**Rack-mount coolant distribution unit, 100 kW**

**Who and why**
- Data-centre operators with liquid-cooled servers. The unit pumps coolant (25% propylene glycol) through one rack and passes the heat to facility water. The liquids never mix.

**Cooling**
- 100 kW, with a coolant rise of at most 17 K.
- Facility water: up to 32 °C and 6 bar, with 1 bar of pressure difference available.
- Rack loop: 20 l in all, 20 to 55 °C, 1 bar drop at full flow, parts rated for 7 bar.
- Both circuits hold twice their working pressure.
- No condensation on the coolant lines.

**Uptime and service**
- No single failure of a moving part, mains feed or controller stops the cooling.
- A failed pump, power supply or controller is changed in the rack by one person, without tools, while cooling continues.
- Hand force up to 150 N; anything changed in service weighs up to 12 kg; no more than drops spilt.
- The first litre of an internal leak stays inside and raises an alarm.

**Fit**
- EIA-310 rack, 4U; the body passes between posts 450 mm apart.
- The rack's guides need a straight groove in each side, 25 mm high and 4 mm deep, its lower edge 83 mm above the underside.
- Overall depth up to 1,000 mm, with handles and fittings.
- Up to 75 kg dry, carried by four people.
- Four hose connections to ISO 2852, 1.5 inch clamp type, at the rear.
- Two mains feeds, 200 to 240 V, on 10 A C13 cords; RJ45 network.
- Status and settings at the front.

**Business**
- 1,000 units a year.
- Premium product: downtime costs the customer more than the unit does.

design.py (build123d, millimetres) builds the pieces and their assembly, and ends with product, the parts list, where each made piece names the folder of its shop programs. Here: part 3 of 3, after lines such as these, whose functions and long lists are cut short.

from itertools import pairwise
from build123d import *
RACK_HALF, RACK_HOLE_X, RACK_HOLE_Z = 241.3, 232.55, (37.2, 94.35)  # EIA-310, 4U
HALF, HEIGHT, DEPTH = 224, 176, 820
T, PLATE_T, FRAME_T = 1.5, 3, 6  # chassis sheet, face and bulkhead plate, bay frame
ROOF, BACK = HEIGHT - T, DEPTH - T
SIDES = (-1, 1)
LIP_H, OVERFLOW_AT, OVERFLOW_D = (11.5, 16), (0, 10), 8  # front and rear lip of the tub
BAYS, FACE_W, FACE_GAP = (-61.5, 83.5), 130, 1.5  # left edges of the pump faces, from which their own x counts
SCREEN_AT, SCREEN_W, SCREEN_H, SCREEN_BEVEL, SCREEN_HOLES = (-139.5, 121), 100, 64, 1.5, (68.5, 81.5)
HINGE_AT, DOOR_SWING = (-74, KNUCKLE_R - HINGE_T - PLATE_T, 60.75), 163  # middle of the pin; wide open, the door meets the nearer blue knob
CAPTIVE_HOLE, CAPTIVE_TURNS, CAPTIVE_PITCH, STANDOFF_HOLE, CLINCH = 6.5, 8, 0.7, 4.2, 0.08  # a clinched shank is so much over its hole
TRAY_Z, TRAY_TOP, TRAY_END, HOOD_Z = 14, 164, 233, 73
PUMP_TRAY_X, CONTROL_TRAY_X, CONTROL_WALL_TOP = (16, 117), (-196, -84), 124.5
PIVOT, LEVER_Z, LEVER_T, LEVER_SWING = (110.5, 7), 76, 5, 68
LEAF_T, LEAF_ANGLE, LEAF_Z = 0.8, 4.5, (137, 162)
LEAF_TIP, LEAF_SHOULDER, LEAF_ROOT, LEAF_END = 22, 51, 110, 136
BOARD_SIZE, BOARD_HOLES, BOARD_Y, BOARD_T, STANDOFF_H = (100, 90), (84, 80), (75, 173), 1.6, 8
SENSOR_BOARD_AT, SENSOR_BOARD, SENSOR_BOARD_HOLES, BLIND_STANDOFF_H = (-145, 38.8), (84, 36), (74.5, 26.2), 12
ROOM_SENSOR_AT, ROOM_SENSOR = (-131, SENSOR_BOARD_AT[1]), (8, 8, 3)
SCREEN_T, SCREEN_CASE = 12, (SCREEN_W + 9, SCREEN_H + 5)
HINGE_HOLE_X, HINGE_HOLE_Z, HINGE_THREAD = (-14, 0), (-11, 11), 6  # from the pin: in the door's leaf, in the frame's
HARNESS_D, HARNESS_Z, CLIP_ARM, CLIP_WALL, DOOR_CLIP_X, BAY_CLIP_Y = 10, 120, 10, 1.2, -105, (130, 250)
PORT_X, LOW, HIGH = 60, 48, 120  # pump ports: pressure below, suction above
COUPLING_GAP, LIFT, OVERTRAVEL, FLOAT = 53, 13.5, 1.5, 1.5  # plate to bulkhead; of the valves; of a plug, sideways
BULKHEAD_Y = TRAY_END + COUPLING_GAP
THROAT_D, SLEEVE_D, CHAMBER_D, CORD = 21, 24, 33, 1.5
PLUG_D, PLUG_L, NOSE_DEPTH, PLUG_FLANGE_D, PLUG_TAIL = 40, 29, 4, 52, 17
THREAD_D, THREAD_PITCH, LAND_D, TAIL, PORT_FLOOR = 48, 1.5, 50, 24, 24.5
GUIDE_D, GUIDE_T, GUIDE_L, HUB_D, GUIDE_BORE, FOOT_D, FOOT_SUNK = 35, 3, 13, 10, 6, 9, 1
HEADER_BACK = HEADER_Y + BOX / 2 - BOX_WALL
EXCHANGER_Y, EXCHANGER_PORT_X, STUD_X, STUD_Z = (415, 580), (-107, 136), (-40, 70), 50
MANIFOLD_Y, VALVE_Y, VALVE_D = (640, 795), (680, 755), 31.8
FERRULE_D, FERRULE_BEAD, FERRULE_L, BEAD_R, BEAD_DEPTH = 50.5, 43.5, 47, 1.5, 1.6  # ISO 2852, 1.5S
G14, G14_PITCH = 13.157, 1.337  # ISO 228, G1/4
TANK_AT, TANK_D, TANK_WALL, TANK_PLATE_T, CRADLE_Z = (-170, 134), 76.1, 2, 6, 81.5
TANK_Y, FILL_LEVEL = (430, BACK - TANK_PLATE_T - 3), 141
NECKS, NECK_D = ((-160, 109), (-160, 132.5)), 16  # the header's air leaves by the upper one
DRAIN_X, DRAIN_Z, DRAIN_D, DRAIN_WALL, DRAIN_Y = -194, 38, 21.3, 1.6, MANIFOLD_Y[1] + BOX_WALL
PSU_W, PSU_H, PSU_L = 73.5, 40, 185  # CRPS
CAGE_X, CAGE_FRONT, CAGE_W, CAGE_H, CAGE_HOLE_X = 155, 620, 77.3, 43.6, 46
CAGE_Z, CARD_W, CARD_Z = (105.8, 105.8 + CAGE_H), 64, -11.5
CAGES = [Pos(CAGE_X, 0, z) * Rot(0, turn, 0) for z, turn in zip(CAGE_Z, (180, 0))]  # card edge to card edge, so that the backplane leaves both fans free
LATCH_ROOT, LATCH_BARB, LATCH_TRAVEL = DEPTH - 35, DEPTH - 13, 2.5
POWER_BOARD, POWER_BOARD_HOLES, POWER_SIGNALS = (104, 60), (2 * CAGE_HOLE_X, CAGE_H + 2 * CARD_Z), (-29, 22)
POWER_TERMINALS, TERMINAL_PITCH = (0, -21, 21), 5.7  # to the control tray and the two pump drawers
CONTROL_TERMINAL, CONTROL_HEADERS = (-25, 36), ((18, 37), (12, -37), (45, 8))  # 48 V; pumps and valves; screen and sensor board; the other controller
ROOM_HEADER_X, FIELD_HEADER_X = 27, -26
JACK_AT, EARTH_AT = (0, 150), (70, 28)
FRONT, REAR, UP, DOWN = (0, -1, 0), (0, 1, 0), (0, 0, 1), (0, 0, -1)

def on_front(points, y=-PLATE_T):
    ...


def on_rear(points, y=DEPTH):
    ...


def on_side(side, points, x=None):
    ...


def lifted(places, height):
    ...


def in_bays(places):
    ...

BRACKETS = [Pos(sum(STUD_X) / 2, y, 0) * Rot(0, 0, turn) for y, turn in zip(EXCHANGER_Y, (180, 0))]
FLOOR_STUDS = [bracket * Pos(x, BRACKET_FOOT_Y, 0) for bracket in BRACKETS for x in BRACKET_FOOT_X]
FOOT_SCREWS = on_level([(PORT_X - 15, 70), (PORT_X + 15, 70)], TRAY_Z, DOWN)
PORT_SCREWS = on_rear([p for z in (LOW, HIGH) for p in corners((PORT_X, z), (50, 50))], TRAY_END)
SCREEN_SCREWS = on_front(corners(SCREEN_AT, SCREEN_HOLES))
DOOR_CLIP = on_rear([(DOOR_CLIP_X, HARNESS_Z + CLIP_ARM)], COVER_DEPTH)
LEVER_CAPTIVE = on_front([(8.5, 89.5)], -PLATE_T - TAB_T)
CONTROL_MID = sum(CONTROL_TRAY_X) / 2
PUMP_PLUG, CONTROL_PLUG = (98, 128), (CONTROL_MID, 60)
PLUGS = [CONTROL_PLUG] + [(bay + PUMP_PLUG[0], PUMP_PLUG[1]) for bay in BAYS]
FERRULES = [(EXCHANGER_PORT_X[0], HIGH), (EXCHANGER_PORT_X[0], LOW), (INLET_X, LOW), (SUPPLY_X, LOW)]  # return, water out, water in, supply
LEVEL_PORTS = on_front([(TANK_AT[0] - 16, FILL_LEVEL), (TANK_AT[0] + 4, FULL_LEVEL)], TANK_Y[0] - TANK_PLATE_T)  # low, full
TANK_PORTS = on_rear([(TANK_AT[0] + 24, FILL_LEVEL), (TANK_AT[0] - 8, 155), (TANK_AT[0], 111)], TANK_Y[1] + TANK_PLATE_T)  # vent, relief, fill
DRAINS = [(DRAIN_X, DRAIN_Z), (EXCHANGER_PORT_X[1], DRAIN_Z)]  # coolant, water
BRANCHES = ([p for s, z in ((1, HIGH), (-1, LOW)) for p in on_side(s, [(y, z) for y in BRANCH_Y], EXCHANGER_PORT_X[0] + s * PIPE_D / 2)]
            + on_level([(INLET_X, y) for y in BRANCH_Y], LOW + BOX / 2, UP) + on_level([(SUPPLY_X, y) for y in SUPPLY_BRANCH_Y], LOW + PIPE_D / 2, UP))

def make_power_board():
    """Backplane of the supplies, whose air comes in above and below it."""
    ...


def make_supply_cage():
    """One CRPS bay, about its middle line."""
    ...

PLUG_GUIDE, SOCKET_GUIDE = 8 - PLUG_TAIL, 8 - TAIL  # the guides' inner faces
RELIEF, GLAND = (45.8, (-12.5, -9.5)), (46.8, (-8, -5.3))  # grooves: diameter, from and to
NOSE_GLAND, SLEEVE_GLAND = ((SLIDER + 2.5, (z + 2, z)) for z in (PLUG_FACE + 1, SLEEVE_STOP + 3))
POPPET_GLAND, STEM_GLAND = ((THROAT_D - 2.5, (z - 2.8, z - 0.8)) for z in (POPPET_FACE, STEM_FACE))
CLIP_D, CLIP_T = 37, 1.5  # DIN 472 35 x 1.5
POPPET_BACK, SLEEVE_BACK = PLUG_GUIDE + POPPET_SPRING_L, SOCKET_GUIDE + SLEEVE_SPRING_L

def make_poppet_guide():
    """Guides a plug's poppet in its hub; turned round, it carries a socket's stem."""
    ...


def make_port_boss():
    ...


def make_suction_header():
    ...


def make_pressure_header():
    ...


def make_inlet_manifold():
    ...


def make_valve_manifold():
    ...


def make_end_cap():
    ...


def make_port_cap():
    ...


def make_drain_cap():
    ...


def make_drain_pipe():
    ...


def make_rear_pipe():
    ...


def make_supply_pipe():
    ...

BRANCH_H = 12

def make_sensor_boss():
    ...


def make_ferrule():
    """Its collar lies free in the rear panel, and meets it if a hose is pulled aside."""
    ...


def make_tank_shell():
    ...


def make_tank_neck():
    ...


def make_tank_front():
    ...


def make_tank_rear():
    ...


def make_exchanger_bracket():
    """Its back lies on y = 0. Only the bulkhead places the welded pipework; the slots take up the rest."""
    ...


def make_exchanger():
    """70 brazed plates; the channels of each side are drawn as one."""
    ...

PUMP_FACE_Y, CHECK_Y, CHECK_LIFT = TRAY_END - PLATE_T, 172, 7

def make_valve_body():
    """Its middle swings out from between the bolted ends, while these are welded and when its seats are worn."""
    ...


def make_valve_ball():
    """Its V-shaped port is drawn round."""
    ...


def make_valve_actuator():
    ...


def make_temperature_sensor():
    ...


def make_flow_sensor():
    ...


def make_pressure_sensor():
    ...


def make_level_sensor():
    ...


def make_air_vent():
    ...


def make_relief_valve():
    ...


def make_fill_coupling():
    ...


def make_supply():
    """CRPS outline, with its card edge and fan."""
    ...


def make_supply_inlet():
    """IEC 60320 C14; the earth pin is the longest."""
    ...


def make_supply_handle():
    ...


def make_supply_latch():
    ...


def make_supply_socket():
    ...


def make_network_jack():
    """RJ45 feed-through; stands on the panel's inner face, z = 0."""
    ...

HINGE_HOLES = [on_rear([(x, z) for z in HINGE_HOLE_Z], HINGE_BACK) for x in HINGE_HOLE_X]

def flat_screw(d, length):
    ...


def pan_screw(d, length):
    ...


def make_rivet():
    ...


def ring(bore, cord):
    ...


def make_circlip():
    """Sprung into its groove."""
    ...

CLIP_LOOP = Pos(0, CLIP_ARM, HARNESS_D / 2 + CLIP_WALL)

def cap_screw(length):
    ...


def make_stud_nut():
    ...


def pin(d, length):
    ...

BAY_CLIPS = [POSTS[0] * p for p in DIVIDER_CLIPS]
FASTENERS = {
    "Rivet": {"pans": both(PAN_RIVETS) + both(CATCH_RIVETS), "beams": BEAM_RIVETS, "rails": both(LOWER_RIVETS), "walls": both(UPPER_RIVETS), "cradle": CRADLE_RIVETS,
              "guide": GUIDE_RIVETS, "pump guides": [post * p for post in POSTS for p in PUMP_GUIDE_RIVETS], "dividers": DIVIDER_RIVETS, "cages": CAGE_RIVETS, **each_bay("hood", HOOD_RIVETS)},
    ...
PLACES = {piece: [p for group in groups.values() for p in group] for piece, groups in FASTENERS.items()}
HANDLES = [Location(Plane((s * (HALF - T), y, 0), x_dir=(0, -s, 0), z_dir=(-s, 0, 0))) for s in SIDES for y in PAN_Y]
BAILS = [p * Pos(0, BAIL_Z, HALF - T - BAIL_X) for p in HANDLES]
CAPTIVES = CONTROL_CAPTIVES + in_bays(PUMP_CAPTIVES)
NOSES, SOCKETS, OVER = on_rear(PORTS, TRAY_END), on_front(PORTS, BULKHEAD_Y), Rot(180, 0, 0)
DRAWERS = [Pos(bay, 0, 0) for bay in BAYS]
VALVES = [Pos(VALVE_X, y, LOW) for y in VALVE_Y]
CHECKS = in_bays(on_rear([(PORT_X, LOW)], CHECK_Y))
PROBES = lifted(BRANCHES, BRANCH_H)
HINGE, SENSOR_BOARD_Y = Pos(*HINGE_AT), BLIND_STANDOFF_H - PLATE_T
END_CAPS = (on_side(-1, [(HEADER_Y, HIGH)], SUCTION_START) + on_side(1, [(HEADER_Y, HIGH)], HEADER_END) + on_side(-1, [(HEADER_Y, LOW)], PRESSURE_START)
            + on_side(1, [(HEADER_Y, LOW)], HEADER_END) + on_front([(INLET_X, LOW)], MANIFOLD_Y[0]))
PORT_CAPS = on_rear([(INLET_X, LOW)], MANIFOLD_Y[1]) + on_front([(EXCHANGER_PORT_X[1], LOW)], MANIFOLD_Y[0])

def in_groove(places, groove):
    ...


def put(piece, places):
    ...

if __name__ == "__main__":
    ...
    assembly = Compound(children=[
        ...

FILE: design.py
        *put(cap_screw(20), [p * OVER for p in lifted(SOCKETS, SOCKET_GUIDE - GUIDE_L)]),  # Stem screw

        *put(make_poppet_guide(), lifted(NOSES, PLUG_GUIDE - GUIDE_T) + [p * OVER for p in lifted(SOCKETS, SOCKET_GUIDE)]),  # Poppet guide
        *put(make_circlip(), lifted(NOSES, PLUG_GUIDE - GUIDE_T - CLIP_T) + lifted(SOCKETS, SOCKET_GUIDE - GUIDE_T - CLIP_T)),  # Circlip
        *put(ring(18, CORD), in_groove(NOSES, POPPET_GLAND) + in_groove(SOCKETS, STEM_GLAND)),  # Valve ring
        *put(ring(SLEEVE_D, CORD), in_groove(NOSES, NOSE_GLAND) + in_groove(SOCKETS, SLEEVE_GLAND)),  # Sleeve ring
        *put(ring(44, 2), lifted(NOSES, -PLUG_TAIL - 0.85)),  # Face ring
        *put(ring(47, 2), in_groove(SOCKETS, GLAND)),  # Port ring
        *put(make_port_boss(), SOCKETS),  # Port boss
        make_suction_header(),  # Suction header-1
        make_pressure_header(),  # Pressure header-1
        make_inlet_manifold(),  # Inlet manifold-1
        make_valve_manifold(),  # Valve manifold-1
        *put(make_end_cap(), END_CAPS),  # End cap
        *put(make_port_cap(), PORT_CAPS),  # Port cap
        *put(make_drain_cap(), on_rear([(EXCHANGER_PORT_X[1], LOW)], MANIFOLD_Y[1])),  # Drain cap
        *put(make_drain_pipe(), on_rear(DRAINS[:1], HEADER_BACK)),  # Drain pipe
        *put(make_rear_pipe(), [Pos(x, 0, z) * Rot(0, turn, 0) for (x, z), turn in zip(FERRULES, (0, 180))]),  # Rear pipe
        make_supply_pipe(),  # Supply pipe-1
        *put(make_ferrule(), on_rear(FERRULES, MANIFOLD_Y[1])),  # Ferrule
        *put(make_sensor_boss(), BRANCHES + on_rear(DRAINS, DRAIN_Y)),  # Sensor boss
        make_exchanger(),  # Exchanger-1
        *put(make_exchanger_bracket(), BRACKETS),  # Exchanger bracket
        *put(make_valve_body(), VALVES),  # Water valve
        *put(make_valve_ball(), VALVES),  # Valve ball
        *put(make_valve_actuator(), VALVES),  # Valve actuator
        *put(make_tank_shell(), on_rear([TANK_AT], TANK_Y[0])),  # Tank shell
        *put(make_tank_neck(), on_rear(NECKS, HEADER_BACK)),  # Tank neck
        make_tank_front(),  # Tank front-1
        make_tank_rear(),  # Tank rear-1
        *put(make_temperature_sensor(), PROBES[::2]),  # Temperature sensor
        *put(make_flow_sensor(), PROBES[1:4:2]),  # Flow sensor
        *put(make_pressure_sensor(), PROBES[5::2]),  # Pressure sensor
        *put(make_level_sensor(), LEVEL_PORTS),  # Level sensor
        TANK_PORTS[0] * make_air_vent(),  # Air vent-1
        TANK_PORTS[1] * make_relief_valve(),  # Relief valve-1
        TANK_PORTS[2] * make_fill_coupling(),  # Fill coupling-1
        *put(make_fill_coupling(), on_rear(DRAINS, DRAIN_Y + BRANCH_H)),  # Drain coupling
        *put(make_supply_cage(), CAGES),  # Supply cage
        *put(make_supply(), CAGES),  # Power supply
        *put(make_supply_inlet(), CAGES),  # Supply inlet
        *put(make_supply_handle(), CAGES),  # Supply handle
        *put(make_supply_latch(), CAGES),  # Supply latch
        *put(make_supply_socket(), CAGES),  # Supply socket
        *put(make_power_board(), on_front([(CAGE_X, sum(CAGE_Z) / 2)], CAGE_FRONT)),  # Power board
        *put(make_network_jack(), on_rear([JACK_AT], BACK)),  # Network jack
        *put(pin(6, 12), on_rear([EARTH_AT], BACK)),  # Earth stud
        *put(pin(6, 12), FLOOR_STUDS),  # Floor stud
        *put(make_rivet(), PLACES["Rivet"]),  # Rivet
        *put(flat_screw(3, 5), PLACES["Sheet screw"]),  # Sheet screw
        *put(flat_screw(3, 8), PLACES["Long sheet screw"]),  # Long sheet screw
        *put(flat_screw(4, 10), PLACES["Frame screw"]),  # Frame screw
        *put(flat_screw(4, 8), PLACES["Face screw"]),  # Face screw
        *put(flat_screw(4, 12), PLACES["Long face screw"]),  # Long face screw
        *put(pan_screw(3, 6), PLACES["Pan screw"]),  # Pan screw
        *put(pan_screw(4, 12), PLACES["Port screw"]),  # Port screw
        *put(cap_screw(12), PLACES["Pin screw"]),  # Pin screw
        *put(make_stud_nut(), PLACES["Stud nut"]),  # Stud nut
    ])

    def copies(piece, *numbers):
        return [f"{piece}-{n}" for n in numbers]

    def nth(n, *pieces):
        return [f"{piece}-{n}" for piece in pieces]

    def every(piece, count):
        return copies(piece, *range(1, count + 1))

    def step(names, way, travel):
        return {"put": names, "from": list(way), "travel": travel}

    def group(name, steps, way, travel):
        return [{"group": name, "steps": steps}, step(["@" + name], way, travel)]

    def out(place):
        return tuple(round(v) for v in place.z_axis.direction)

    def fit(key, travel=15):
        """The steps that put in one group of fasteners, each from the side of its head."""
        ways = {}
        for piece, groups in FASTENERS.items():
            for n, (name, place) in enumerate(((name, p) for name, places in groups.items() for p in places), 1):
                if name == key:
                    ways.setdefault((piece, out(place)), []).append(f"{piece}-{n}")
        return [step(names, way, travel) for (_, way), names in ways.items()]

    def contents(steps):
        return [c for s in steps for c in (contents(s["steps"]) if "steps" in s else s["put"]) if c[0] != "@"]

    def made(material, finish, *names):
        return {n: {"folder": n.lower().replace(" ", "_"), "material": material, "finish": finish} for n in names}

    def bought(name, material, finish, grams, *threads, **more):
        return {"bought": name, "material": material, "finish": finish, "grams": grams, "threads": list(threads), **more}

    def thread(d, start, end, male=True, pitch=None, place=Pos(0, 0, 0)):
        ends = [list((place * Pos(0, 0, z)).position) for z in (start, end)]
        return {"male": male, "d": d, "pitch": pitch or {3: 0.5, 4: 0.7, 5: 0.8, 6: 1, 8: 1.25, G14: G14_PITCH, 30: 1.5, THREAD_D: THREAD_PITCH}[d], "from": ends[0], "to": ends[1]}

    def g14(name, grams, material="stainless steel 316"):
        return bought(name + ", G1/4 with EPDM sealing ring", material, "stainless steel", grams, thread(G14, 0, -9))

    def joint(name, kind, on, place, span, **more):
        return {"name": name, "type": kind, "on": on, "moves": name, "at": list(place.position), "axis": list(out(place)), "range": span, **more}

    STEEL, STAINLESS, LEFT, RIGHT = "galvanised steel DX51D", "stainless steel 304", (-1, 0, 0), (1, 0, 0)
    CAPTIVE, BLUE, EAR = (f"captive panel screw {kind} self-clinching retainer, float 0.6"
                          for kind in ("M4, knob 13, knurled", "M4, long blue knob 13, hardened", "M5, knob 13, hardened"))
    SCREEN, CHECK = "touch panel computer 4.3 in, 5 V 3 W, Ethernet", "check valve cartridge DN32 with EPDM ring, sprung, opens at 0.02 bar, Cv 22"
    PSU = "CRPS power supply 200-240 V to 48 V, 1600 W, fused, with sprung latch and fan 40 mm 6 W 20 CFM 400 Pa"
    SUPPLY = ("Power supply", "Supply inlet", "Supply handle")
    VALVE = "motorised three-piece ball valve DN25, weld ends, equal-percentage V-port, 48 V 5 W, PWM control, PTFE seats, Cv 10"
    BLOCK_HINGE = "block hinge 29.5 x 27.5, black die-cast zinc, stainless pin, tapped M3 from behind, opens 180 deg"
    DRAWER = "2 power 30 A, earth that makes first, 32 signal contacts with an enable that makes last, float 2"
    pieces = {
        **made(STEEL, "zinc steel", "Tub", "Left wall", "Right wall", "Lid", "Top strip", "Divider", "Bulkhead", "Rear panel", "Control guide", "Tank cradle",
               "Pump tray", "Pump hood", "Pump plate", "Control tray", "Screen cover", "Supply cage", "Exchanger bracket", "Floor beam", "Pump guide"),
        **made("mild steel S235", "zinc steel", "Bay frame"),
        **made("structural steel S355", "zinc steel", "Right ear"),
        **made("stainless steel 420", "stainless steel", "Strike"),
        **made("aluminium 6063-T6", "aluminium", "Left rail", "Right rail"),
        **made("aluminium 5052-H32", "aluminium", "Left ear", "Pump face", "Control face"),
        **made("aluminium 6061-T6", "aluminium", "Bow handle", "Pivot block"),
        **made(STAINLESS, "stainless steel", "Lever", "Lever tab", "Catch plate", "Guide pin", "Coupling plug", "Coupling socket",
               "Poppet", "Poppet spring", "Valve stem", "Sleeve spring", "Port boss", "Suction header", "Pressure header", "Inlet manifold", "Valve manifold", "End cap",
               "Port cap", "Drain cap", "Drain pipe", "Rear pipe", "Supply pipe", "Ferrule", "Sensor boss", "Tank shell", "Tank neck", "Tank front", "Tank rear"),
        **made("phosphor bronze", "bronze", "Poppet guide", "Valve sleeve"),
        **made("stainless spring steel 301", "stainless steel", "Drawer catch"),
        **made("stainless steel 304, cold-drawn", "stainless steel", "Bail"),
        **made("zinc", "zinc", "Handle pan"),
        **made("TPE", "black plastic", "Grip"),
        **made("acetal (POM)", "black plastic", "Runner"),
        **made("acrylic", "white plastic", "Badge"),
        **made("FR4", "green", "Control board", "Power board"),
        **made("FR4", "black plastic", "Sensor board"),
        "Exchanger": bought("brazed plate heat exchanger 289 x 119, 70 plates, 100 kW, 30 bar, Cv 16 a side", "stainless steel 316", "stainless steel", 9000,
                            *[thread(6, 0, 8.5, place=p) for p in FASTENERS["Stud nut"]["brackets"]]),
        "Pump": bought("canned brushless pump 48 V 700 W, PWM control, speed signal, 100 l/min at 2.5 bar", "PPS-GF40", "dark grey plastic", 3800,
                       *[thread(4, -PLATE_T, -14, False, place=p) for p in PORT_SCREWS], *[thread(3, -T, -10, False, place=p) for p in FOOT_SCREWS]),
        "Check valve": bought(CHECK, "PPS-GF40", "white plastic", 14), "Check disc": bought(CHECK, "PPS-GF40", "white plastic", 4),
        "Water valve": bought(VALVE, "stainless steel 316", "stainless steel", 620, thread(30, 26, 36)), "Valve ball": bought(VALVE, "stainless steel 316", "chrome", 150),
        "Valve actuator": bought("valve actuator 48 V 5 W, 5 N m, swivel nut M30 x 1.5", "PC V0", "black plastic", 400, thread(30, 27, 36, False)),
        "Temperature sensor": g14("temperature sensor NTC 10k", 30), "Flow sensor": g14("insertion flow sensor 5 to 150 l/min, 5 V", 70),
        "Pressure sensor": g14("pressure sensor 10 bar, 5 V", 55), "Level sensor": g14("optical level sensor 5 V", 10, "PPSU"),
        "Air vent": g14("air bleed valve, opened by hand", 45), "Relief valve": g14("relief valve 3 bar", 55),
        **dict.fromkeys(("Fill coupling", "Drain coupling"), g14("self-sealing service coupling", 35)),
        "Overflow nipple": bought("hose nipple M8 for 8 mm hose, with sealing ring", "stainless steel 303", "stainless steel", 8, thread(OVERFLOW_D, 0, -6)),
        "Corner seal": bought("neutral-cure silicone sealant", "silicone", "grey rubber", 0.4),
        "Power supply": bought(PSU, "galvanised steel", "zinc steel", 950), "Supply latch": bought(PSU, "stainless spring steel 301", "#5f8fe0 plastic", 4, flexible=True),
        "Supply inlet": bought(PSU, "PA6 V0", "black plastic", 10), "Supply handle": bought(PSU, "PC-ABS V0", "black plastic", 3),
        "Supply socket": bought("CRPS card edge socket 2 x 25", "PBT-GF30 V0", "black plastic", 15),
        "Drawer plug": bought("drawer connector plug, " + DRAWER, "PBT-GF30 V0", "black plastic", 22),
        "Drawer receptacle": bought("drawer connector receptacle, " + DRAWER, "PBT-GF30 V0", "black plastic", 22),
        "Network jack": bought("RJ45 panel feed-through", "PBT-GF30 V0", "black plastic", 12,
                               *[thread(3, 0, -5, False, place=Pos(x, 0, 0)) for x in (-14, 14)]),
        "Touchscreen": bought(SCREEN, "PC-ABS V0", "black plastic", 110, *[thread(4, -PLATE_T, -PLATE_T - SCREEN_T, False, place=p) for p in SCREEN_SCREWS]),
        "Screen glass": bought(SCREEN, "glass", "#8cc0fa plastic", 14),
        "Room sensor": bought("humidity and temperature sensor module 5 V", "PBT-GF30 V0", "black plastic", 1),
        **{piece: bought(BLOCK_HINGE, "zinc", "black paint", grams, *[thread(3, 0, -HINGE_THREAD, False, place=p) for p in places])
           for piece, grams, places in zip(("Hinge door leaf", "Hinge frame leaf"), (48, 11), HINGE_HOLES)},
        "Hinge pin": bought(BLOCK_HINGE, "stainless steel 303", "stainless steel", 4.6),
        "Cable clip": bought("P-clip for a bundle of 10, screw hole M3", "PA6 V0", "black plastic", 0.7),
        "Retainer": bought(CAPTIVE, "stainless steel 303", "stainless steel", 3),
        "Captive screw": bought(CAPTIVE, "stainless steel 303", "stainless steel", 7, thread(4, -2, -8)),
        "Lever retainer": bought(BLUE, "stainless steel 420", "stainless steel", 3),
        "Lever screw": bought(BLUE, "stainless steel 303", "#5f8fe0 plastic", 8, thread(4, -2, -8)),
        "Ear retainer": bought(EAR, "stainless steel 420", "stainless steel", 3),
        "Ear screw": bought(EAR, "stainless steel 303", "stainless steel", 8, thread(5, -2, -12), hosted=True),
        "Pivot screw": bought("shoulder screw 6 x 12, M5, ISO 7379, 12.9, locking patch", "alloy steel 12.9", "blackened steel", 6, thread(5, -2.4, -9.5)),
        "Lever washer": bought("thrust washer 6.2 x 10 x 0.8", "phosphor bronze", "bronze", 0.3),
        "Disc spring": bought("disc spring DIN 2093 B, 12.5 x 6.2 x 0.5, 293 N", "spring steel 51CrV4", "blackened steel", 0.4, flexible=True),
        "Circlip": bought("bore circlip DIN 472 35 x 1.5, groove 37 x 1.6", "stainless spring steel 301", "stainless steel", 3.3, flexible=True),
        "Stud nut": bought("serrated flange nut M6, class 8, zinc plated, DIN 6923", "steel, class 8", "zinc steel", 3.5, thread(6, 0, 6, False)),
        "Stem screw": bought("socket screw ISO 4762 M5 x 20, A4, locking patch", "stainless steel 316", "stainless steel", 4.5, thread(5, 0, -20)),
        "Rivet": bought("sealed closed-end steel blind rivet 3.2 x 8, countersunk, grip 3", "mild steel", "zinc steel", 0.6, set=True),
        **{piece: bought(f"small-head flat chassis screw M3 x {length}, head 5 x 1.25, 8.8, sealing and locking patch", "alloy steel 8.8", "zinc steel", 0.4, thread(3, -1.25, -length))
           for piece, length in (("Sheet screw", 5), ("Long sheet screw", 8))},
        **{piece: bought(f"countersunk screw DIN 965 M4 x {length}, 10.9, locking patch", "alloy steel 10.9", "nickel", length / 10, thread(4, -2.2, -length))
           for piece, length in (("Face screw", 8), ("Frame screw", 10), ("Long face screw", 12))},
        "Pin screw": bought("socket screw ISO 4762 M5 x 12, 8.8, locking patch", "alloy steel 8.8", "zinc steel", 3, thread(5, 0, -12)),
        "Blind standoff": bought("self-clinching blind standoff M3 x 12", "mild steel", "zinc steel", 0.8, thread(3, BLIND_STANDOFF_H, 4, False)),
        **{piece: {"bought": name} for piece, name in {
            "Pan screw": "ISO7045 M3x6", "Port screw": "ISO7045 M4x12",
            "Earth stud": "STUD M6x12", "Floor stud": "STUD M6x12", "Standoff": "STANDOFF M3x8", "Lever stop": "ISO2338 6x16"}.items()},
        **{piece: {"bought": "ORING " + size, "material": "rubber EPDM"}
           for piece, size in {"Valve ring": "18x1.5", "Sleeve ring": "24x1.5", "Face ring": "44x2", "Port ring": "47x2"}.items()},
    }
    pieces["Drawer catch"]["flexible"] = True
    pieces["Coupling socket"]["threads"] = [thread(THREAD_D, RELIEF[1][0], -TAIL)]
    pieces["Port boss"]["threads"] = [thread(THREAD_D, -10.5, 3 - PORT_FLOOR, False)]

    def coupling_plug(k):
        poppet = group(f"poppet {k}", [{"put": nth(k, "Poppet")}, step(nth(k, "Valve ring"), REAR, 5)], FRONT, 35)
        return [step(nth(k, "Face ring"), REAR, 20),
                *group(f"plug {k}", [{"put": nth(k, "Coupling plug")}, step(nth(k, "Sleeve ring"), REAR, 5), *poppet, step(nth(k, "Poppet spring"), FRONT, 35),
                                     step(nth(k, "Poppet guide"), FRONT, 30), step(nth(k, "Circlip"), FRONT, 15)], REAR, 30)]

    def coupling_socket(k):
        stem = [{"put": nth(k, "Valve stem")}, step(nth(k + 4, "Valve ring"), FRONT, 5), step(nth(k + 4, "Poppet guide"), REAR, 5), step(nth(k, "Stem screw"), REAR, 25)]
        return group(f"socket {k}", [{"put": nth(k, "Coupling socket")}, step(nth(k, "Port ring"), REAR, 20), step(nth(k + 4, "Sleeve ring"), FRONT, 35),
                                     step(nth(k, "Valve sleeve"), REAR, 55), step(nth(k, "Sleeve spring"), REAR, 25), *group(f"stem {k}", stem, REAR, 70),
                                     step(nth(k + 4, "Circlip"), REAR, 15)], FRONT, 40)

    def captives(*numbers):
        return [step(nth(k, "Retainer", "Captive screw"), FRONT, 12) for k in numbers]

    def ear(n, side):
        return [{"put": [side + " ear-1"]}, *[step(nth(k, "Ear retainer", "Ear screw"), FRONT, 15) for k in (2 * n - 1, 2 * n)], step(nth(n, "Bow handle"), FRONT, 5),
                *fit(side.lower() + " bow")]

    def pump_drawer(n):
        pair = (2 * n - 1, 2 * n)
        core = [{"put": nth(n, "Pump plate")}, step(copies("Guide pin", *pair), REAR, 10), step(nth(n + 1, "Drawer plug"), REAR, 20), *fit(f"plate {n}"),
                *group(f"pump unit {n}", [{"put": nth(n, "Pump")}, step(nth(n, "Check valve", "Check disc"), REAR, 60),
                                          *coupling_plug(pair[0]), *coupling_plug(pair[1])], FRONT, 40), *fit(f"ports {n}")]
        lever = [{"put": nth(n, "Lever")}, step(nth(n, "Lever tab"), REAR, 10), step(nth(n, "Lever retainer", "Lever screw"), FRONT, 12)]
        return [{"put": nth(n, "Pump tray")}, step(nth(n, "Pivot block"), FRONT, 35), *fit(f"block {n}"), step(nth(n, "Lever stop"), UP, 15),
                *group(f"core {n}", core, UP, 160), *fit(f"pump {n}"),
                step(nth(n, "Pump face"), FRONT, 10), *fit(f"face {n}"), *captives(*range(4 * n - 1, 4 * n + 3)), step(nth(pair[0], "Lever washer"), UP, 5),
                *group(f"lever {n}", lever, FRONT, 30), step(nth(pair[1], "Lever washer"), UP, 5), *[step(nth(k, "Disc spring"), UP, 5) for k in pair],
                step(nth(n, "Pivot screw"), UP, 25), step(nth(n, "Pump hood"), UP, 20), *fit(f"hood {n}"), step(nth(n, "Drawer catch"), LEFT, 5), *fit(f"catch {n}")]

    control = [{"put": ["Control tray-1"]}, step(every("Standoff", 8), DOWN, 10), step(["Drawer plug-1"], REAR, 20), *fit("control plug"),
               step(every("Control board", 2), UP, 20), *fit("boards")]
    FIXED_LEAF = nth(1, "Hinge frame leaf", "Hinge pin")

    door = [{"put": ["Control face-1"]}, step(every("Blind standoff", 4), FRONT, 15), *captives(1, 2), step(["Badge-1"], FRONT, 5),
            step(["Hinge door leaf-1", *FIXED_LEAF], FRONT, 10), *fit("door leaf"),
            *group("sensors", [{"put": ["Sensor board-1"]}, step(["Room sensor-1"], FRONT, 5)], REAR, 15), *fit("sensor board"),
            step(nth(1, "Touchscreen", "Screen glass"), REAR, 15), *fit("screen"), step(["Screen cover-1"], REAR, 20), *fit("screen cover"),
            step(["Cable clip-1"], REAR, 10), *fit("door clip")]

    # TIG welds: each piece, the way it comes, and what it is welded to
    SUPPLY_LINE = [("Port boss-1", FRONT, "Pressure header-1"), ("Port boss-3", FRONT, "Pressure header-1"), ("Supply pipe-1", REAR, "Pressure header-1"),
                   ("End cap-3", LEFT, "Pressure header-1"), ("End cap-4", RIGHT, "Pressure header-1"), ("Ferrule-4", REAR, "Supply pipe-1"),
                   ("Sensor boss-7", UP, "Supply pipe-1"), ("Sensor boss-8", UP, "Supply pipe-1"), ("Drain pipe-1", REAR, "Pressure header-1"),
                   ("Sensor boss-9", REAR, "Drain pipe-1")]
    TANK = [("Tank front-1", FRONT, "Tank shell-1"), ("Tank rear-1", REAR, "Tank shell-1"), *[(neck, FRONT, "Tank front-1") for neck in every("Tank neck", 2)]]
    SUCTION = [("Port boss-2", FRONT, "Suction header-1"), ("Port boss-4", FRONT, "Suction header-1"), ("End cap-1", LEFT, "Suction header-1"),
               ("End cap-2", RIGHT, "Suction header-1")]
    INLET = [("End cap-5", FRONT, "Inlet manifold-1"), ("Port cap-1", REAR, "Inlet manifold-1"), ("Ferrule-3", REAR, "Port cap-1"),
             ("Sensor boss-5", UP, "Inlet manifold-1"), ("Sensor boss-6", UP, "Inlet manifold-1")]
    OUTLET = [("Drain cap-1", REAR, "Valve manifold-1"), ("Sensor boss-10", REAR, "Drain cap-1"), ("Port cap-2", FRONT, "Valve manifold-1")]

    REAR_PIPES = [[(f"Ferrule-{n}", REAR, f"Rear pipe-{n}")] + [(f"Sensor boss-{k}", out(BRANCHES[k - 1]), f"Rear pipe-{n}") for k in (2 * n - 1, 2 * n)] for n in (1, 2)]
    WELDS = [[a, b, "weld"] for a, _, b in SUPPLY_LINE + TANK + SUCTION + INLET + OUTLET + REAR_PIPES[0] + REAR_PIPES[1]]
    WELDS += [[f"Water valve-{n}", m, "weld"] for n in (1, 2) for m in ("Inlet manifold-1", "Valve manifold-1")]
    WELDS += [[a, "Exchanger-1", "weld"] for a in ("Rear pipe-1", "Rear pipe-2", "Port cap-2", "Suction header-1")] + [[neck, "Suction header-1", "weld"] for neck in every("Tank neck", 2)]

    def spool(welds):
        return [{"put": [welds[0][2]]}] + [step([name], way, 10) for name, way, _ in welds]

    ladder = [*spool(OUTLET), *[step(nth(n, "Water valve", "Valve ball"), LEFT, 10) for n in (1, 2)], *group("inlet", spool(INLET), LEFT, 10)]
    wet = [{"put": ["Exchanger-1"]}, *group("water out", spool(REAR_PIPES[1]), REAR, 10), *group("return", spool(REAR_PIPES[0]), REAR, 10),
           *group("ladder", ladder, REAR, 10), *group("suction", [*spool(SUCTION), *group("tank", spool(TANK), REAR, 10)], FRONT, 10),
           step(["Exchanger bracket-1"], FRONT, 12), step(["Exchanger bracket-2"], REAR, 12), *fit("brackets", 12), step(every("Level sensor", 2), FRONT, 18),
           *[step(nth(n, "Temperature sensor", "Flow sensor"), way, 30) for n, way in ((1, RIGHT), (2, LEFT))],
           step(["Temperature sensor-3", "Pressure sensor-1"], UP, 30), step(every("Valve actuator", 2), UP, 15),
           step([*nth(1, "Air vent", "Relief valve", "Fill coupling"), "Drain coupling-2"], REAR, 15)]
    rear = [{"put": ["Rear panel-1"]}, step(["Earth stud-1"], FRONT, 15), *fit("earth"), step(["Network jack-1"], FRONT, 10), *fit("jack"),
            step(["Supply cage-1"], FRONT, 10), step(["Supply cage-2"], FRONT, 10), *fit("cages"),
            *group("backplane", [{"put": ["Power board-1"]}, step(every("Supply socket", 2), REAR, 10)], FRONT, 20), *fit("power")]
    bays = [{"put": ["Bulkhead-1"]}, step(every("Drawer receptacle", 3), FRONT, 20), *fit("receptacles"), step(every("Divider", 2), FRONT, 20), *fit("ties"),
            step(every("Pump guide", 2), RIGHT, 25), *fit("pump guides"), step(copies("Cable clip", 2, 3), LEFT, 10), *fit("bay clips")]
    order = [{"put": ["Tub-1"]}, step(every("Floor stud", 4), DOWN, 15), {"put": every("Corner seal", 4), "in_place": "poured"}, step(["Overflow nipple-1"], REAR, 10)]
    for k, place in enumerate(HANDLES, 1):
        bail = group(f"bail {k}", [{"put": nth(k, "Bail")}, {"put": nth(k, "Grip"), "in_place": "poured"}], [-v for v in out(place)], 15)
        order += group(f"handle {k}", [{"put": nth(k, "Handle pan")}, *bail], out(place), 15)
    order += [step(["Catch plate-1"], RIGHT, 10), step(["Catch plate-2"], LEFT, 10), *fit("pans"), step(every("Runner", 6), UP, 20), *fit("runners"),
              step(every("Floor beam", 2), UP, 20), *fit("beams"),
              *group("bays", bays, UP, 180), *fit("dividers"), *fit("bulkhead"), step(["Left rail-1"], UP, 110), step(["Right rail-1"], FRONT, DEPTH), *fit("rails"),
              *group("supply line", [*spool(SUPPLY_LINE), step(["Temperature sensor-4", "Pressure sensor-2"], UP, 30), step(["Drain coupling-1"], REAR, 15)], UP, 170),
              step(["Tank cradle-1"], RIGHT, 10), *fit("cradle"),
              *group("wet module", wet, UP, 170), *[s for k in range(1, 5) for s in coupling_socket(k)], *fit("exchanger"),
              step(["Left wall-1"], LEFT, 20), step(["Right wall-1"], RIGHT, 20), *fit("walls"), {"put": ["Control guide-1"], "path": [[25, 0, 0], [0, 0, 60]]}, *fit("guide"),
              *group("rear", rear, REAR, 220), *fit("rear"), step(["Bay frame-1"], FRONT, 10), *fit("frame")]
    order += [*group("control tray", control, FRONT, 300), *group("left ear", [*ear(1, "Left"), *group("door", door, FRONT, 40), *fit("frame leaf")], FRONT, 40),
              *group("pump drawer 1", pump_drawer(1), FRONT, 340),
              step(["Strike-1"], RIGHT, 10), *group("pump drawer 2", pump_drawer(2), FRONT, 340), {"group": "right ear", "steps": ear(2, "Right")},
              {"put": ["@right ear"], "path": [[4, 0, 0], [0, -30, 0]]}, *fit("ears"), step(["Top strip-1", "Lid-1"], UP, 10), *fit("lid"),
              *[step(nth(n, *SUPPLY, "Supply latch"), REAR, 200) for n in (1, 2)]]

    OPEN, LEVER_THROW = 360 * CAPTIVE_TURNS, 16.8
    SCREWS_OF = {"door": (1, 2), "pump 1": (3, 4, 5, 6), "pump 2": (7, 8, 9, 10)}
    UNDONE = {on: {f"screw {k}.turn": OPEN for k in ks} for on, ks in SCREWS_OF.items()}
    PUMP_SCREWS = [*UNDONE["pump 1"], "lever screw 1.turn"]
    # Each thumb screw: its joint, the body that carries its retainer, its seat, its copy, and the piece in whose thread it runs
    THUMB_SCREWS = [(f"screw {k}", on, CAPTIVES[k - 1], f"Captive screw-{k}", "Bay frame-1") for on, ks in SCREWS_OF.items() for k in ks]
    THUMB_SCREWS += [(f"lever screw {n}", f"lever {n}", p, f"Lever screw-{n}", f"Pump tray-{n}") for n, p in enumerate(in_bays(LEVER_CAPTIVE), 1)]
    SLIDERS = [(f"poppet {k}", f"pump {(k + 1) // 2}", p, f"Poppet spring-{k}", (PLUG_GUIDE, POPPET_BACK)) for k, p in enumerate(NOSES, 1)]
    SLIDERS += [(f"sleeve {k}", "chassis", p, f"Sleeve spring-{k}", (SOCKET_GUIDE, SLEEVE_BACK)) for k, p in enumerate(SOCKETS, 1)]
    moving = {**{name: [screw] for name, _, _, screw, _ in THUMB_SCREWS}, **{f"bail {k}": nth(k, "Bail", "Grip") for k in range(1, 5)},
              **{f"poppet {k}": nth(k, "Poppet", "Valve ring") for k in range(1, 5)}, **{f"sleeve {k}": nth(k, "Valve sleeve") for k in range(1, 5)}}
    joints = [joint("door", "hinge", "chassis", HINGE, (0, DOOR_SWING), after=UNDONE["door"]),
              joint("control", "slide", "chassis", on_front([(CONTROL_MID, TRAY_Z)])[0], (0, 300), comes_out=True, after=UNDONE["door"] | {"door": DOOR_SWING})]
    for n in (1, 2):
        moving |= {f"lever {n}": nth(n, "Lever", "Lever tab", "Lever retainer"), f"check {n}": nth(n, "Check disc"),
                   f"valve {n}": nth(n, "Valve ball"), f"supply {n}": nth(n, *SUPPLY), f"latch {n}": nth(n, "Supply latch")}
        free = UNDONE[f"pump {n}"] | {f"lever screw {n}.turn": OPEN}
        joints += [joint(f"pump {n}", "slide", "chassis", DRAWERS[n - 1] * on_front([(PORT_X, TRAY_Z)])[0], (0, 340), comes_out=True,
                         after=free | {f"lever {n}": LEVER_SWING, f"catch {n}": LEAF_ANGLE}),
                   joint(f"lever {n}", "hinge", f"pump {n}", DRAWERS[n - 1] * Pos(*PIVOT, LEVER_Z), (0, LEVER_SWING), after=free, holds_by=[f"Lever washer-{2 * n}", f"Lever-{n}"]),
                   joint(f"check {n}", "slide", f"pump {n}", CHECKS[n - 1], (0, CHECK_LIFT), holds_by="load"),
                   joint(f"valve {n}", "hinge", "chassis", VALVES[n - 1], (0, 90)),  # turned, stopped and held by its actuator
                   joint(f"supply {n}", "slide", "chassis", on_rear([(CAGE_X, CAGE_Z[n - 1])])[0], (0, 200), comes_out=True, after={f"latch {n}": LATCH_TRAVEL}),
                   joint(f"latch {n}", "slide", f"supply {n}", CAGES[n - 1] * on_side(-1, [(LATCH_BARB, 0)], PSU_W / 2)[0], (0, LATCH_TRAVEL))]
    # A thumb screw turns and slides in its retainer, and so stays on its door, drawer or lever; the thread that it holds in couples the two moves
    joints += [joint(name, "turn-slide", on, p, {"turn": [0, OPEN], "slide": [0, CAPTIVE_TURNS * CAPTIVE_PITCH]}) for name, on, p, *_ in THUMB_SCREWS]
    joints += [joint(f"bail {k}", "hinge", "chassis", p * Rot(0, 90, 0), (0, 90), holds_by="hand") for k, p in enumerate(BAILS, 1)]
    joints += [joint(name, "slide", on, p, (-OVERTRAVEL, LIFT)) for name, on, p, *_ in SLIDERS]
    apart = [c for names in moving.values() for c in names] + FIXED_LEAF
    drawers = {"door": door, "control": control, "pump 1": pump_drawer(1), "pump 2": pump_drawer(2)}

    def mouth(n):
        return [FERRULES[n][0], MANIFOLD_Y[1] + FERRULE_L - 3, FERRULES[n][1]]

    def cable(body, d, colour, *points):
        ways = [Vector(b) - Vector(a) for a, b in zip([points[0], *points], [*points[1:], points[-1]])]
        return {"d": d, "finish": colour + " rubber", "through": [[body, list(p), list(way.normalized())] for p, way in zip(points, ways)]}

    def tip(place, height):
        return [tuple((place * Pos(0, 0, height + more)).position) for more in (0, 8)]

    # The harness is laced together, tied down and plugged in before the lid goes on; its leads are drawn singly, and with the door's clips only
    cables, board_top = [], TRAY_Z + STANDOFF_H + BOARD_T
    bus, room, probes = ((SENSOR_BOARD_AT[0] + x, SENSOR_BOARD_Y + BOARD_T + 5, SENSOR_BOARD_AT[1]) for x in (0, ROOM_HEADER_X, FIELD_HEADER_X))
    hub, over = (CONTROL_PLUG[0], BULKHEAD_Y + 12, CONTROL_PLUG[1]), 160  # the control bay's receptacle; wires run over the pipework
    to_hub = [(-100, 400, over), (-105, 322, over), (-110, 312, 90), (hub[0], hub[1] + 14, hub[2] + 4), hub]
    signals = (CAGE_X + POWER_SIGNALS[0], CAGE_FRONT - BOARD_T - 6, sum(CAGE_Z) / 2 + POWER_SIGNALS[1])  # power good of each supply, enable of each pump
    cables.append(cable("chassis", 3, "grey", signals, (signals[0], 597, signals[2] + 2), (signals[0] - 10, 570, over), *to_hub))
    for pole, colour in zip(SIDES, ("red", "black")):
        feeds = [(CAGE_X + a, CAGE_FRONT - BOARD_T - 15, sum(CAGE_Z) / 2 + pole * TERMINAL_PITCH / 2) for a in POWER_TERMINALS]
        for n, (start, (x, z)) in enumerate(zip(feeds, PLUGS)):
            run = [(x + 3 * pole, 320, over), (x + 3 * pole, hub[1] + 10, z + 10), (x + 3 * pole, hub[1], z + 8)] if n else to_hub
            cables.append(cable("chassis", 3.6 if n else 2, colour, start, (start[0], 593, start[2] + 6), (start[0], 587, over - 8), (start[0], 560, over), *run))
        for n, bay in enumerate(BAYS, 1):
            x, z = bay + PUMP_PLUG[0], PUMP_PLUG[1] + 8 * pole
            cables.append(cable(f"pump {n}", 3.6, colour, (x, TRAY_END - 12, z), (x + 8, 180, z), (x + 9, 120, z), (x - 1.5, 100, z)))
        for y in BOARD_Y:
            end = (CONTROL_MID + CONTROL_TERMINAL[0] + pole * 2.54, y + CONTROL_TERMINAL[1], board_top + 10)
            cables.append(cable("control", 2, colour, (hub[0] + 3 * pole, TRAY_END - 12, hub[2] - 10), (end[0], 212, 52), (end[0], end[1] + 4, 48), end))
    for n, (x, z) in enumerate(PLUGS[1:], 1):  # speed setting, speed signal and enable of each pump
        cables += [cable("chassis", 2.5, "grey", (x, hub[1], z - 6), (x, hub[1] + 16, z), (x - 10, 322, over), *to_hub[1:]),
                   cable(f"pump {n}", 2.5, "grey", (x, TRAY_END - 12, z), (x + 8, 180, z), (x + 9, 110, z - 2), (x, 90, HIGH))]
    headers = [[(CONTROL_MID + a, y + b, board_top + 6) for a, b in CONTROL_HEADERS] for y in BOARD_Y]
    first, second = (partner for *_, partner in headers)
    cables.append(cable("control", 2.5, "grey", first, (first[0], first[1] + 8, 45), (second[0], second[1] - 8, 45), second))  # crossed: each controller watches the other
    for field, link, _ in headers:  # multi-core leads of the two controllers
        cables += [cable("control", 5, "grey", (hub[0], TRAY_END - 12, hub[2] + 8), (field[0], field[1] + 8, 62), field),
                   cable("control", 3, "grey", (hub[0] - 2, TRAY_END - 12, hub[2]), (link[0] - 10, link[1] + 25, 56), link)]
    # The sensors' leads land behind the control bay's receptacle, and go on from there as one multi-core lead.
    # The door's leads run along the divider, and lie in a loop above the control tray that pays out as the door opens
    on_door, front_clip, rear_clip = (tuple((p * CLIP_LOOP).position) for p in DOOR_CLIP + BAY_CLIPS)
    loop = [(x, y, HARNESS_Z) for x, y in ((-100, 104), (-160, 98), (-176, 80), (-160, 62), (-104, 56), (-86, 40))]
    forward = [(-102, 296, HARNESS_Z), (-98, 276, HARNESS_Z), rear_clip, front_clip, *loop]
    from_hub, from_jack = [hub, (hub[0], 314, 70), (-118, 316, 104)], [(JACK_AT[0], BACK - 28, JACK_AT[1]), (JACK_AT[0], 740, over), to_hub[0], (-104, 330, over - 6)]
    sockets = [(x, SCREEN_T / 2, SCREEN_AT[1] - SCREEN_CASE[1] / 2) for x in (-150, -132)]

    def door_lead(d, colour, start, *end):
        lead = cable("chassis", d, colour, *start, *forward, on_door, (-124, 26, HARNESS_Z - 8), *end)
        for point in lead["through"][len(start + forward):]:
            point[0] = "door"
        return lead

    cables += [door_lead(d, colour, start, (x, 26, 76), (x, 16, 64), (x, y, z - 12), (x, y, z))  # network; 5 V and serial line of the screen
               for (d, colour, start), (x, y, z) in zip(((5, "blue", from_jack), (3, "grey", from_hub)), sockets)]
    cables += [door_lead(d, "grey", from_hub, (end[0] + 6, 32, 62), (end[0], 28, 44), end) for d, end in ((3, bus), (5, probes))]  # the controllers' bus; the sensors' lines
    x, z = ROOM_SENSOR_AT
    cables.append(cable("door", 2.5, "grey", (x, SENSOR_BOARD_Y - 2, z + 4), (x + 2, 5, 56), (x + 6, 11, 61), (room[0], 22, 52), room))
    for place, height in zip(PROBES, (20, 28, 20, 28, 20, 32, 20, 32)):
        start, lead = tip(place, height)
        cables.append(cable("chassis", 3, "grey", start, lead, *([(-175, 660, 62), (-158, 425, 70), (-150, 392, 84), (hub[0], 326, 84), hub] if lead[0] < -120 else [(lead[0], lead[1] - 10, over), *to_hub])))
    cables += [cable("chassis", 3, "grey", *tip(place, 16), (place.position.X, 392, over), *to_hub[1:]) for place in LEVEL_PORTS]
    cables += [cable("chassis", 4, "black", *tip(place, 92), (20, 620, over), *to_hub) for place in VALVES]
    floor, leak_cord = T + 2, [hub, (hub[0], 316, 40), (-130, 322, 8)]
    for bay in BAYS:  # through the bulkhead's airway, and round the floor under the couplings and the pump
        x = bay + PUMP_PLUG[0] + 5
        way_in = [(x - 60, 324, floor), (x - 30, 324, floor + 1), (x - 8, 318, 12), (x - 4, 296, 27), (x - 4, 280, 27), (x - 10, 266, 10), (x - 30, 260, floor)]
        loop = [(bay + a, b, floor) for a, b in ((45, 245), (40, 220), (40, 50), (50, 25), (85, 25), (97, 50), (97, 240))]
        leak_cord += [*way_in, *loop, (x + 2, 264, 12), (x + 3, 280, 27), (x + 3, 296, 27), (x + 3, 318, 10)]
    leak_cord += [(x, y, floor) for x, y in ((203, 350), (203, 380), (203, 770), (180, 800), (-180, 800), (-203, 770), (-203, 380), (-203, 360))]
    cables.append(cable("chassis", 4, "orange", *leak_cord, (-190, 326, 10), (hub[0] - 4, 314, 48), hub))

    product = {
        "name": "In-rack coolant distribution unit, 4U, 100 kW",
        "yearly": 1000,
        "pieces": pieces,
        "bodies": {"chassis": ["Tub-1"], **{name: [c for c in contents(steps) if c not in apart] for name, steps in drawers.items()}, **moving},
        "joins": WELDS + [[*nth(n, "Lever tab", "Lever"), "weld"] for n in (1, 2)]
        + [[f"Retainer-{k}", face, "press"] for face, ks in zip(("Control face-1", "Pump face-1", "Pump face-2"), SCREWS_OF.values()) for k in ks]
        + [[*nth(n, a, b), how] for n in (1, 2) for a, b, how in (("Lever retainer", "Lever tab", "press"), ("Lever stop", "Pivot block", "press"))]
        + [[f"Ear retainer-{k}", ear, "press"] for k, ear in enumerate(["Left ear-1"] * 2 + ["Right ear-1"] * 2, 1)]
        + [[c, "Control tray-1", "press"] for c in every("Standoff", 8)] + [[c, "Control face-1", "press"] for c in every("Blind standoff", 4)]
        + [[*nth(k, "Grip", "Bail"), "overmould"] for k in range(1, 5)] + [[c, "Power board-1", "solder"] for c in every("Supply socket", 2)]
        + [["Badge-1", "Control face-1", "glue"], ["Screen glass-1", "Touchscreen-1", "glue"], ["Room sensor-1", "Sensor board-1", "glue"], [*FIXED_LEAF, "press"],
           ["Earth stud-1", "Rear panel-1", "press"]] + [[*nth(k, piece), "Tub-1", how] for k in range(1, 5) for piece, how in (("Floor stud", "press"), ("Corner seal", "glue"))],
        "joints": joints,
        "stops": [{"joint": f"lever {n}", "at": LEVER_SWING, "between": nth(n, "Lever", "Lever stop")} for n in (1, 2)]
        + [{"joint": f"bail {k}", "at": 90, "between": [f"Bail-{k}", "Tub-1"]} for k in range(1, 5)]
        + [{"joint": "door", "at": DOOR_SWING, "between": ["Control face-1", "Lever screw-1"]}],
        "couples": [{"follows": name + ".slide", "drive": name + ".turn", "ratio": CAPTIVE_PITCH / 360, "between": [nut, screw]} for name, _, _, screw, nut in THUMB_SCREWS],
        "limbs": [{"name": f"catch {n}", "of": f"Drawer catch-{n}", "box": [[0, 0, LEAF_Z[0] - 1], [PUMP_TRAY_X[0] + 1, LEAF_ROOT, LEAF_Z[1] + 1]],
                   "at": [bay + PUMP_TRAY_X[0], LEAF_ROOT, sum(LEAF_Z) / 2], "axis": UP, "range": [0, LEAF_ANGLE]} for n, bay in enumerate(BAYS, 1)],
        "followers": [{"joint": f"{name} {k}", "between": nth(k, *pair), "toward": 1}
                      for name, pair in (("poppet", ("Poppet", "Valve stem")), ("sleeve", ("Valve sleeve", "Coupling plug"))) for k in range(1, 5)]
        + [{"joint": f"pump {n}", "between": [f"Lever-{n}", tooth], "pushed": True} for n, tooth in ((1, "Strike-1"), (2, "Right ear-1"))],
        "springs": [{"copy": spring, "from": [on, list((p * Pos(0, 0, ends[0])).position)], "to": [name, list((p * Pos(0, 0, ends[1])).position)]}
                    for name, on, p, spring, ends in SLIDERS],
        "order": order,

        "show": [{"light": True, "seconds": 0.3}] + [{"move": move, "seconds": seconds} for move, seconds in (
            ({"valve 1": 45, "valve 2": 45, "check 2": CHECK_LIFT, **UNDONE["door"]}, 0.5), ({"door": DOOR_SWING}, 0.8), ({"control": 120}, 0.4), ({"control": 0}, 0.4), ({"door": 0}, 0.6),
            (dict.fromkeys(UNDONE["door"], 0) | dict.fromkeys(PUMP_SCREWS, OPEN), 0.5), ({"lever 1": LEVER_SWING}, 0.6), ({"pump 1": 40}, 0.2), ({"catch 1": LEAF_ANGLE}, 0.1),
            ({"pump 1": 190}, 0.6), ({"pump 1": LEVER_THROW}, 0.7), ({"catch 1": 0}, 0.1), ({"lever 1": 0, "pump 1": 0}, 0.6), (dict.fromkeys(PUMP_SCREWS, 0), 0.4))],
        "cables": cables,
        "part_of": "19-inch rack",
        "spec": {
            "size": [2 * RACK_HALF, None, HEIGHT], "volts": 230, "watts": 1500,  # both pumps at full speed, which one supply carries
            "mates": [["Left ear-1", "rack 19 4U"], ["Power supply-1", "CRPS"], ["Supply cage-1", "CRPS bay"], ["Supply inlet-1", "C14"], ["Network jack-1", "RJ45 jack"]],
            "swap": {"pull": FRONT, "grip": "Lever-1", "release": "lever 1", "tools": False, "undo": [*copies("Captive screw", *SCREWS_OF["pump 1"]), "Lever screw-1"]},
            "air": {"in": FRONT, "watts": 90, "rise": 15},
            "loop": {"of": "PG25", "lpm": 100, "bar": 5.5, "outside_bar": 1},  # 3 bar at the relief valve, and the pump's 2.5
            "flows": [{"of": "PG25", "bar": 5.5, "lpm": 100, "in": mouth(0), "out": mouth(3), "open": {"check 1": CHECK_LIFT, "check 2": CHECK_LIFT}},
                      {"of": "water", "bar": 6, "lpm": 100, "in": mouth(2), "out": mouth(1), "open": {"valve 1": 0, "valve 2": 0}, "shut": {"valve 1": 90, "valve 2": 90}, "bore": 20}],
            "work": [{"drive": "lever 1", "by": "hand", "out": "pump 1", "travel": LEVER_THROW, "newtons": 550}],  # 5.5 and 3 bar on two sleeves of 24, and four springs
            "loads": [{"on": f"Bail-{k}", "newtons": 250, "way": UP} for k in range(1, 5)] + [{"joint": "lever 1", "newtons": 150}],
        },
    }
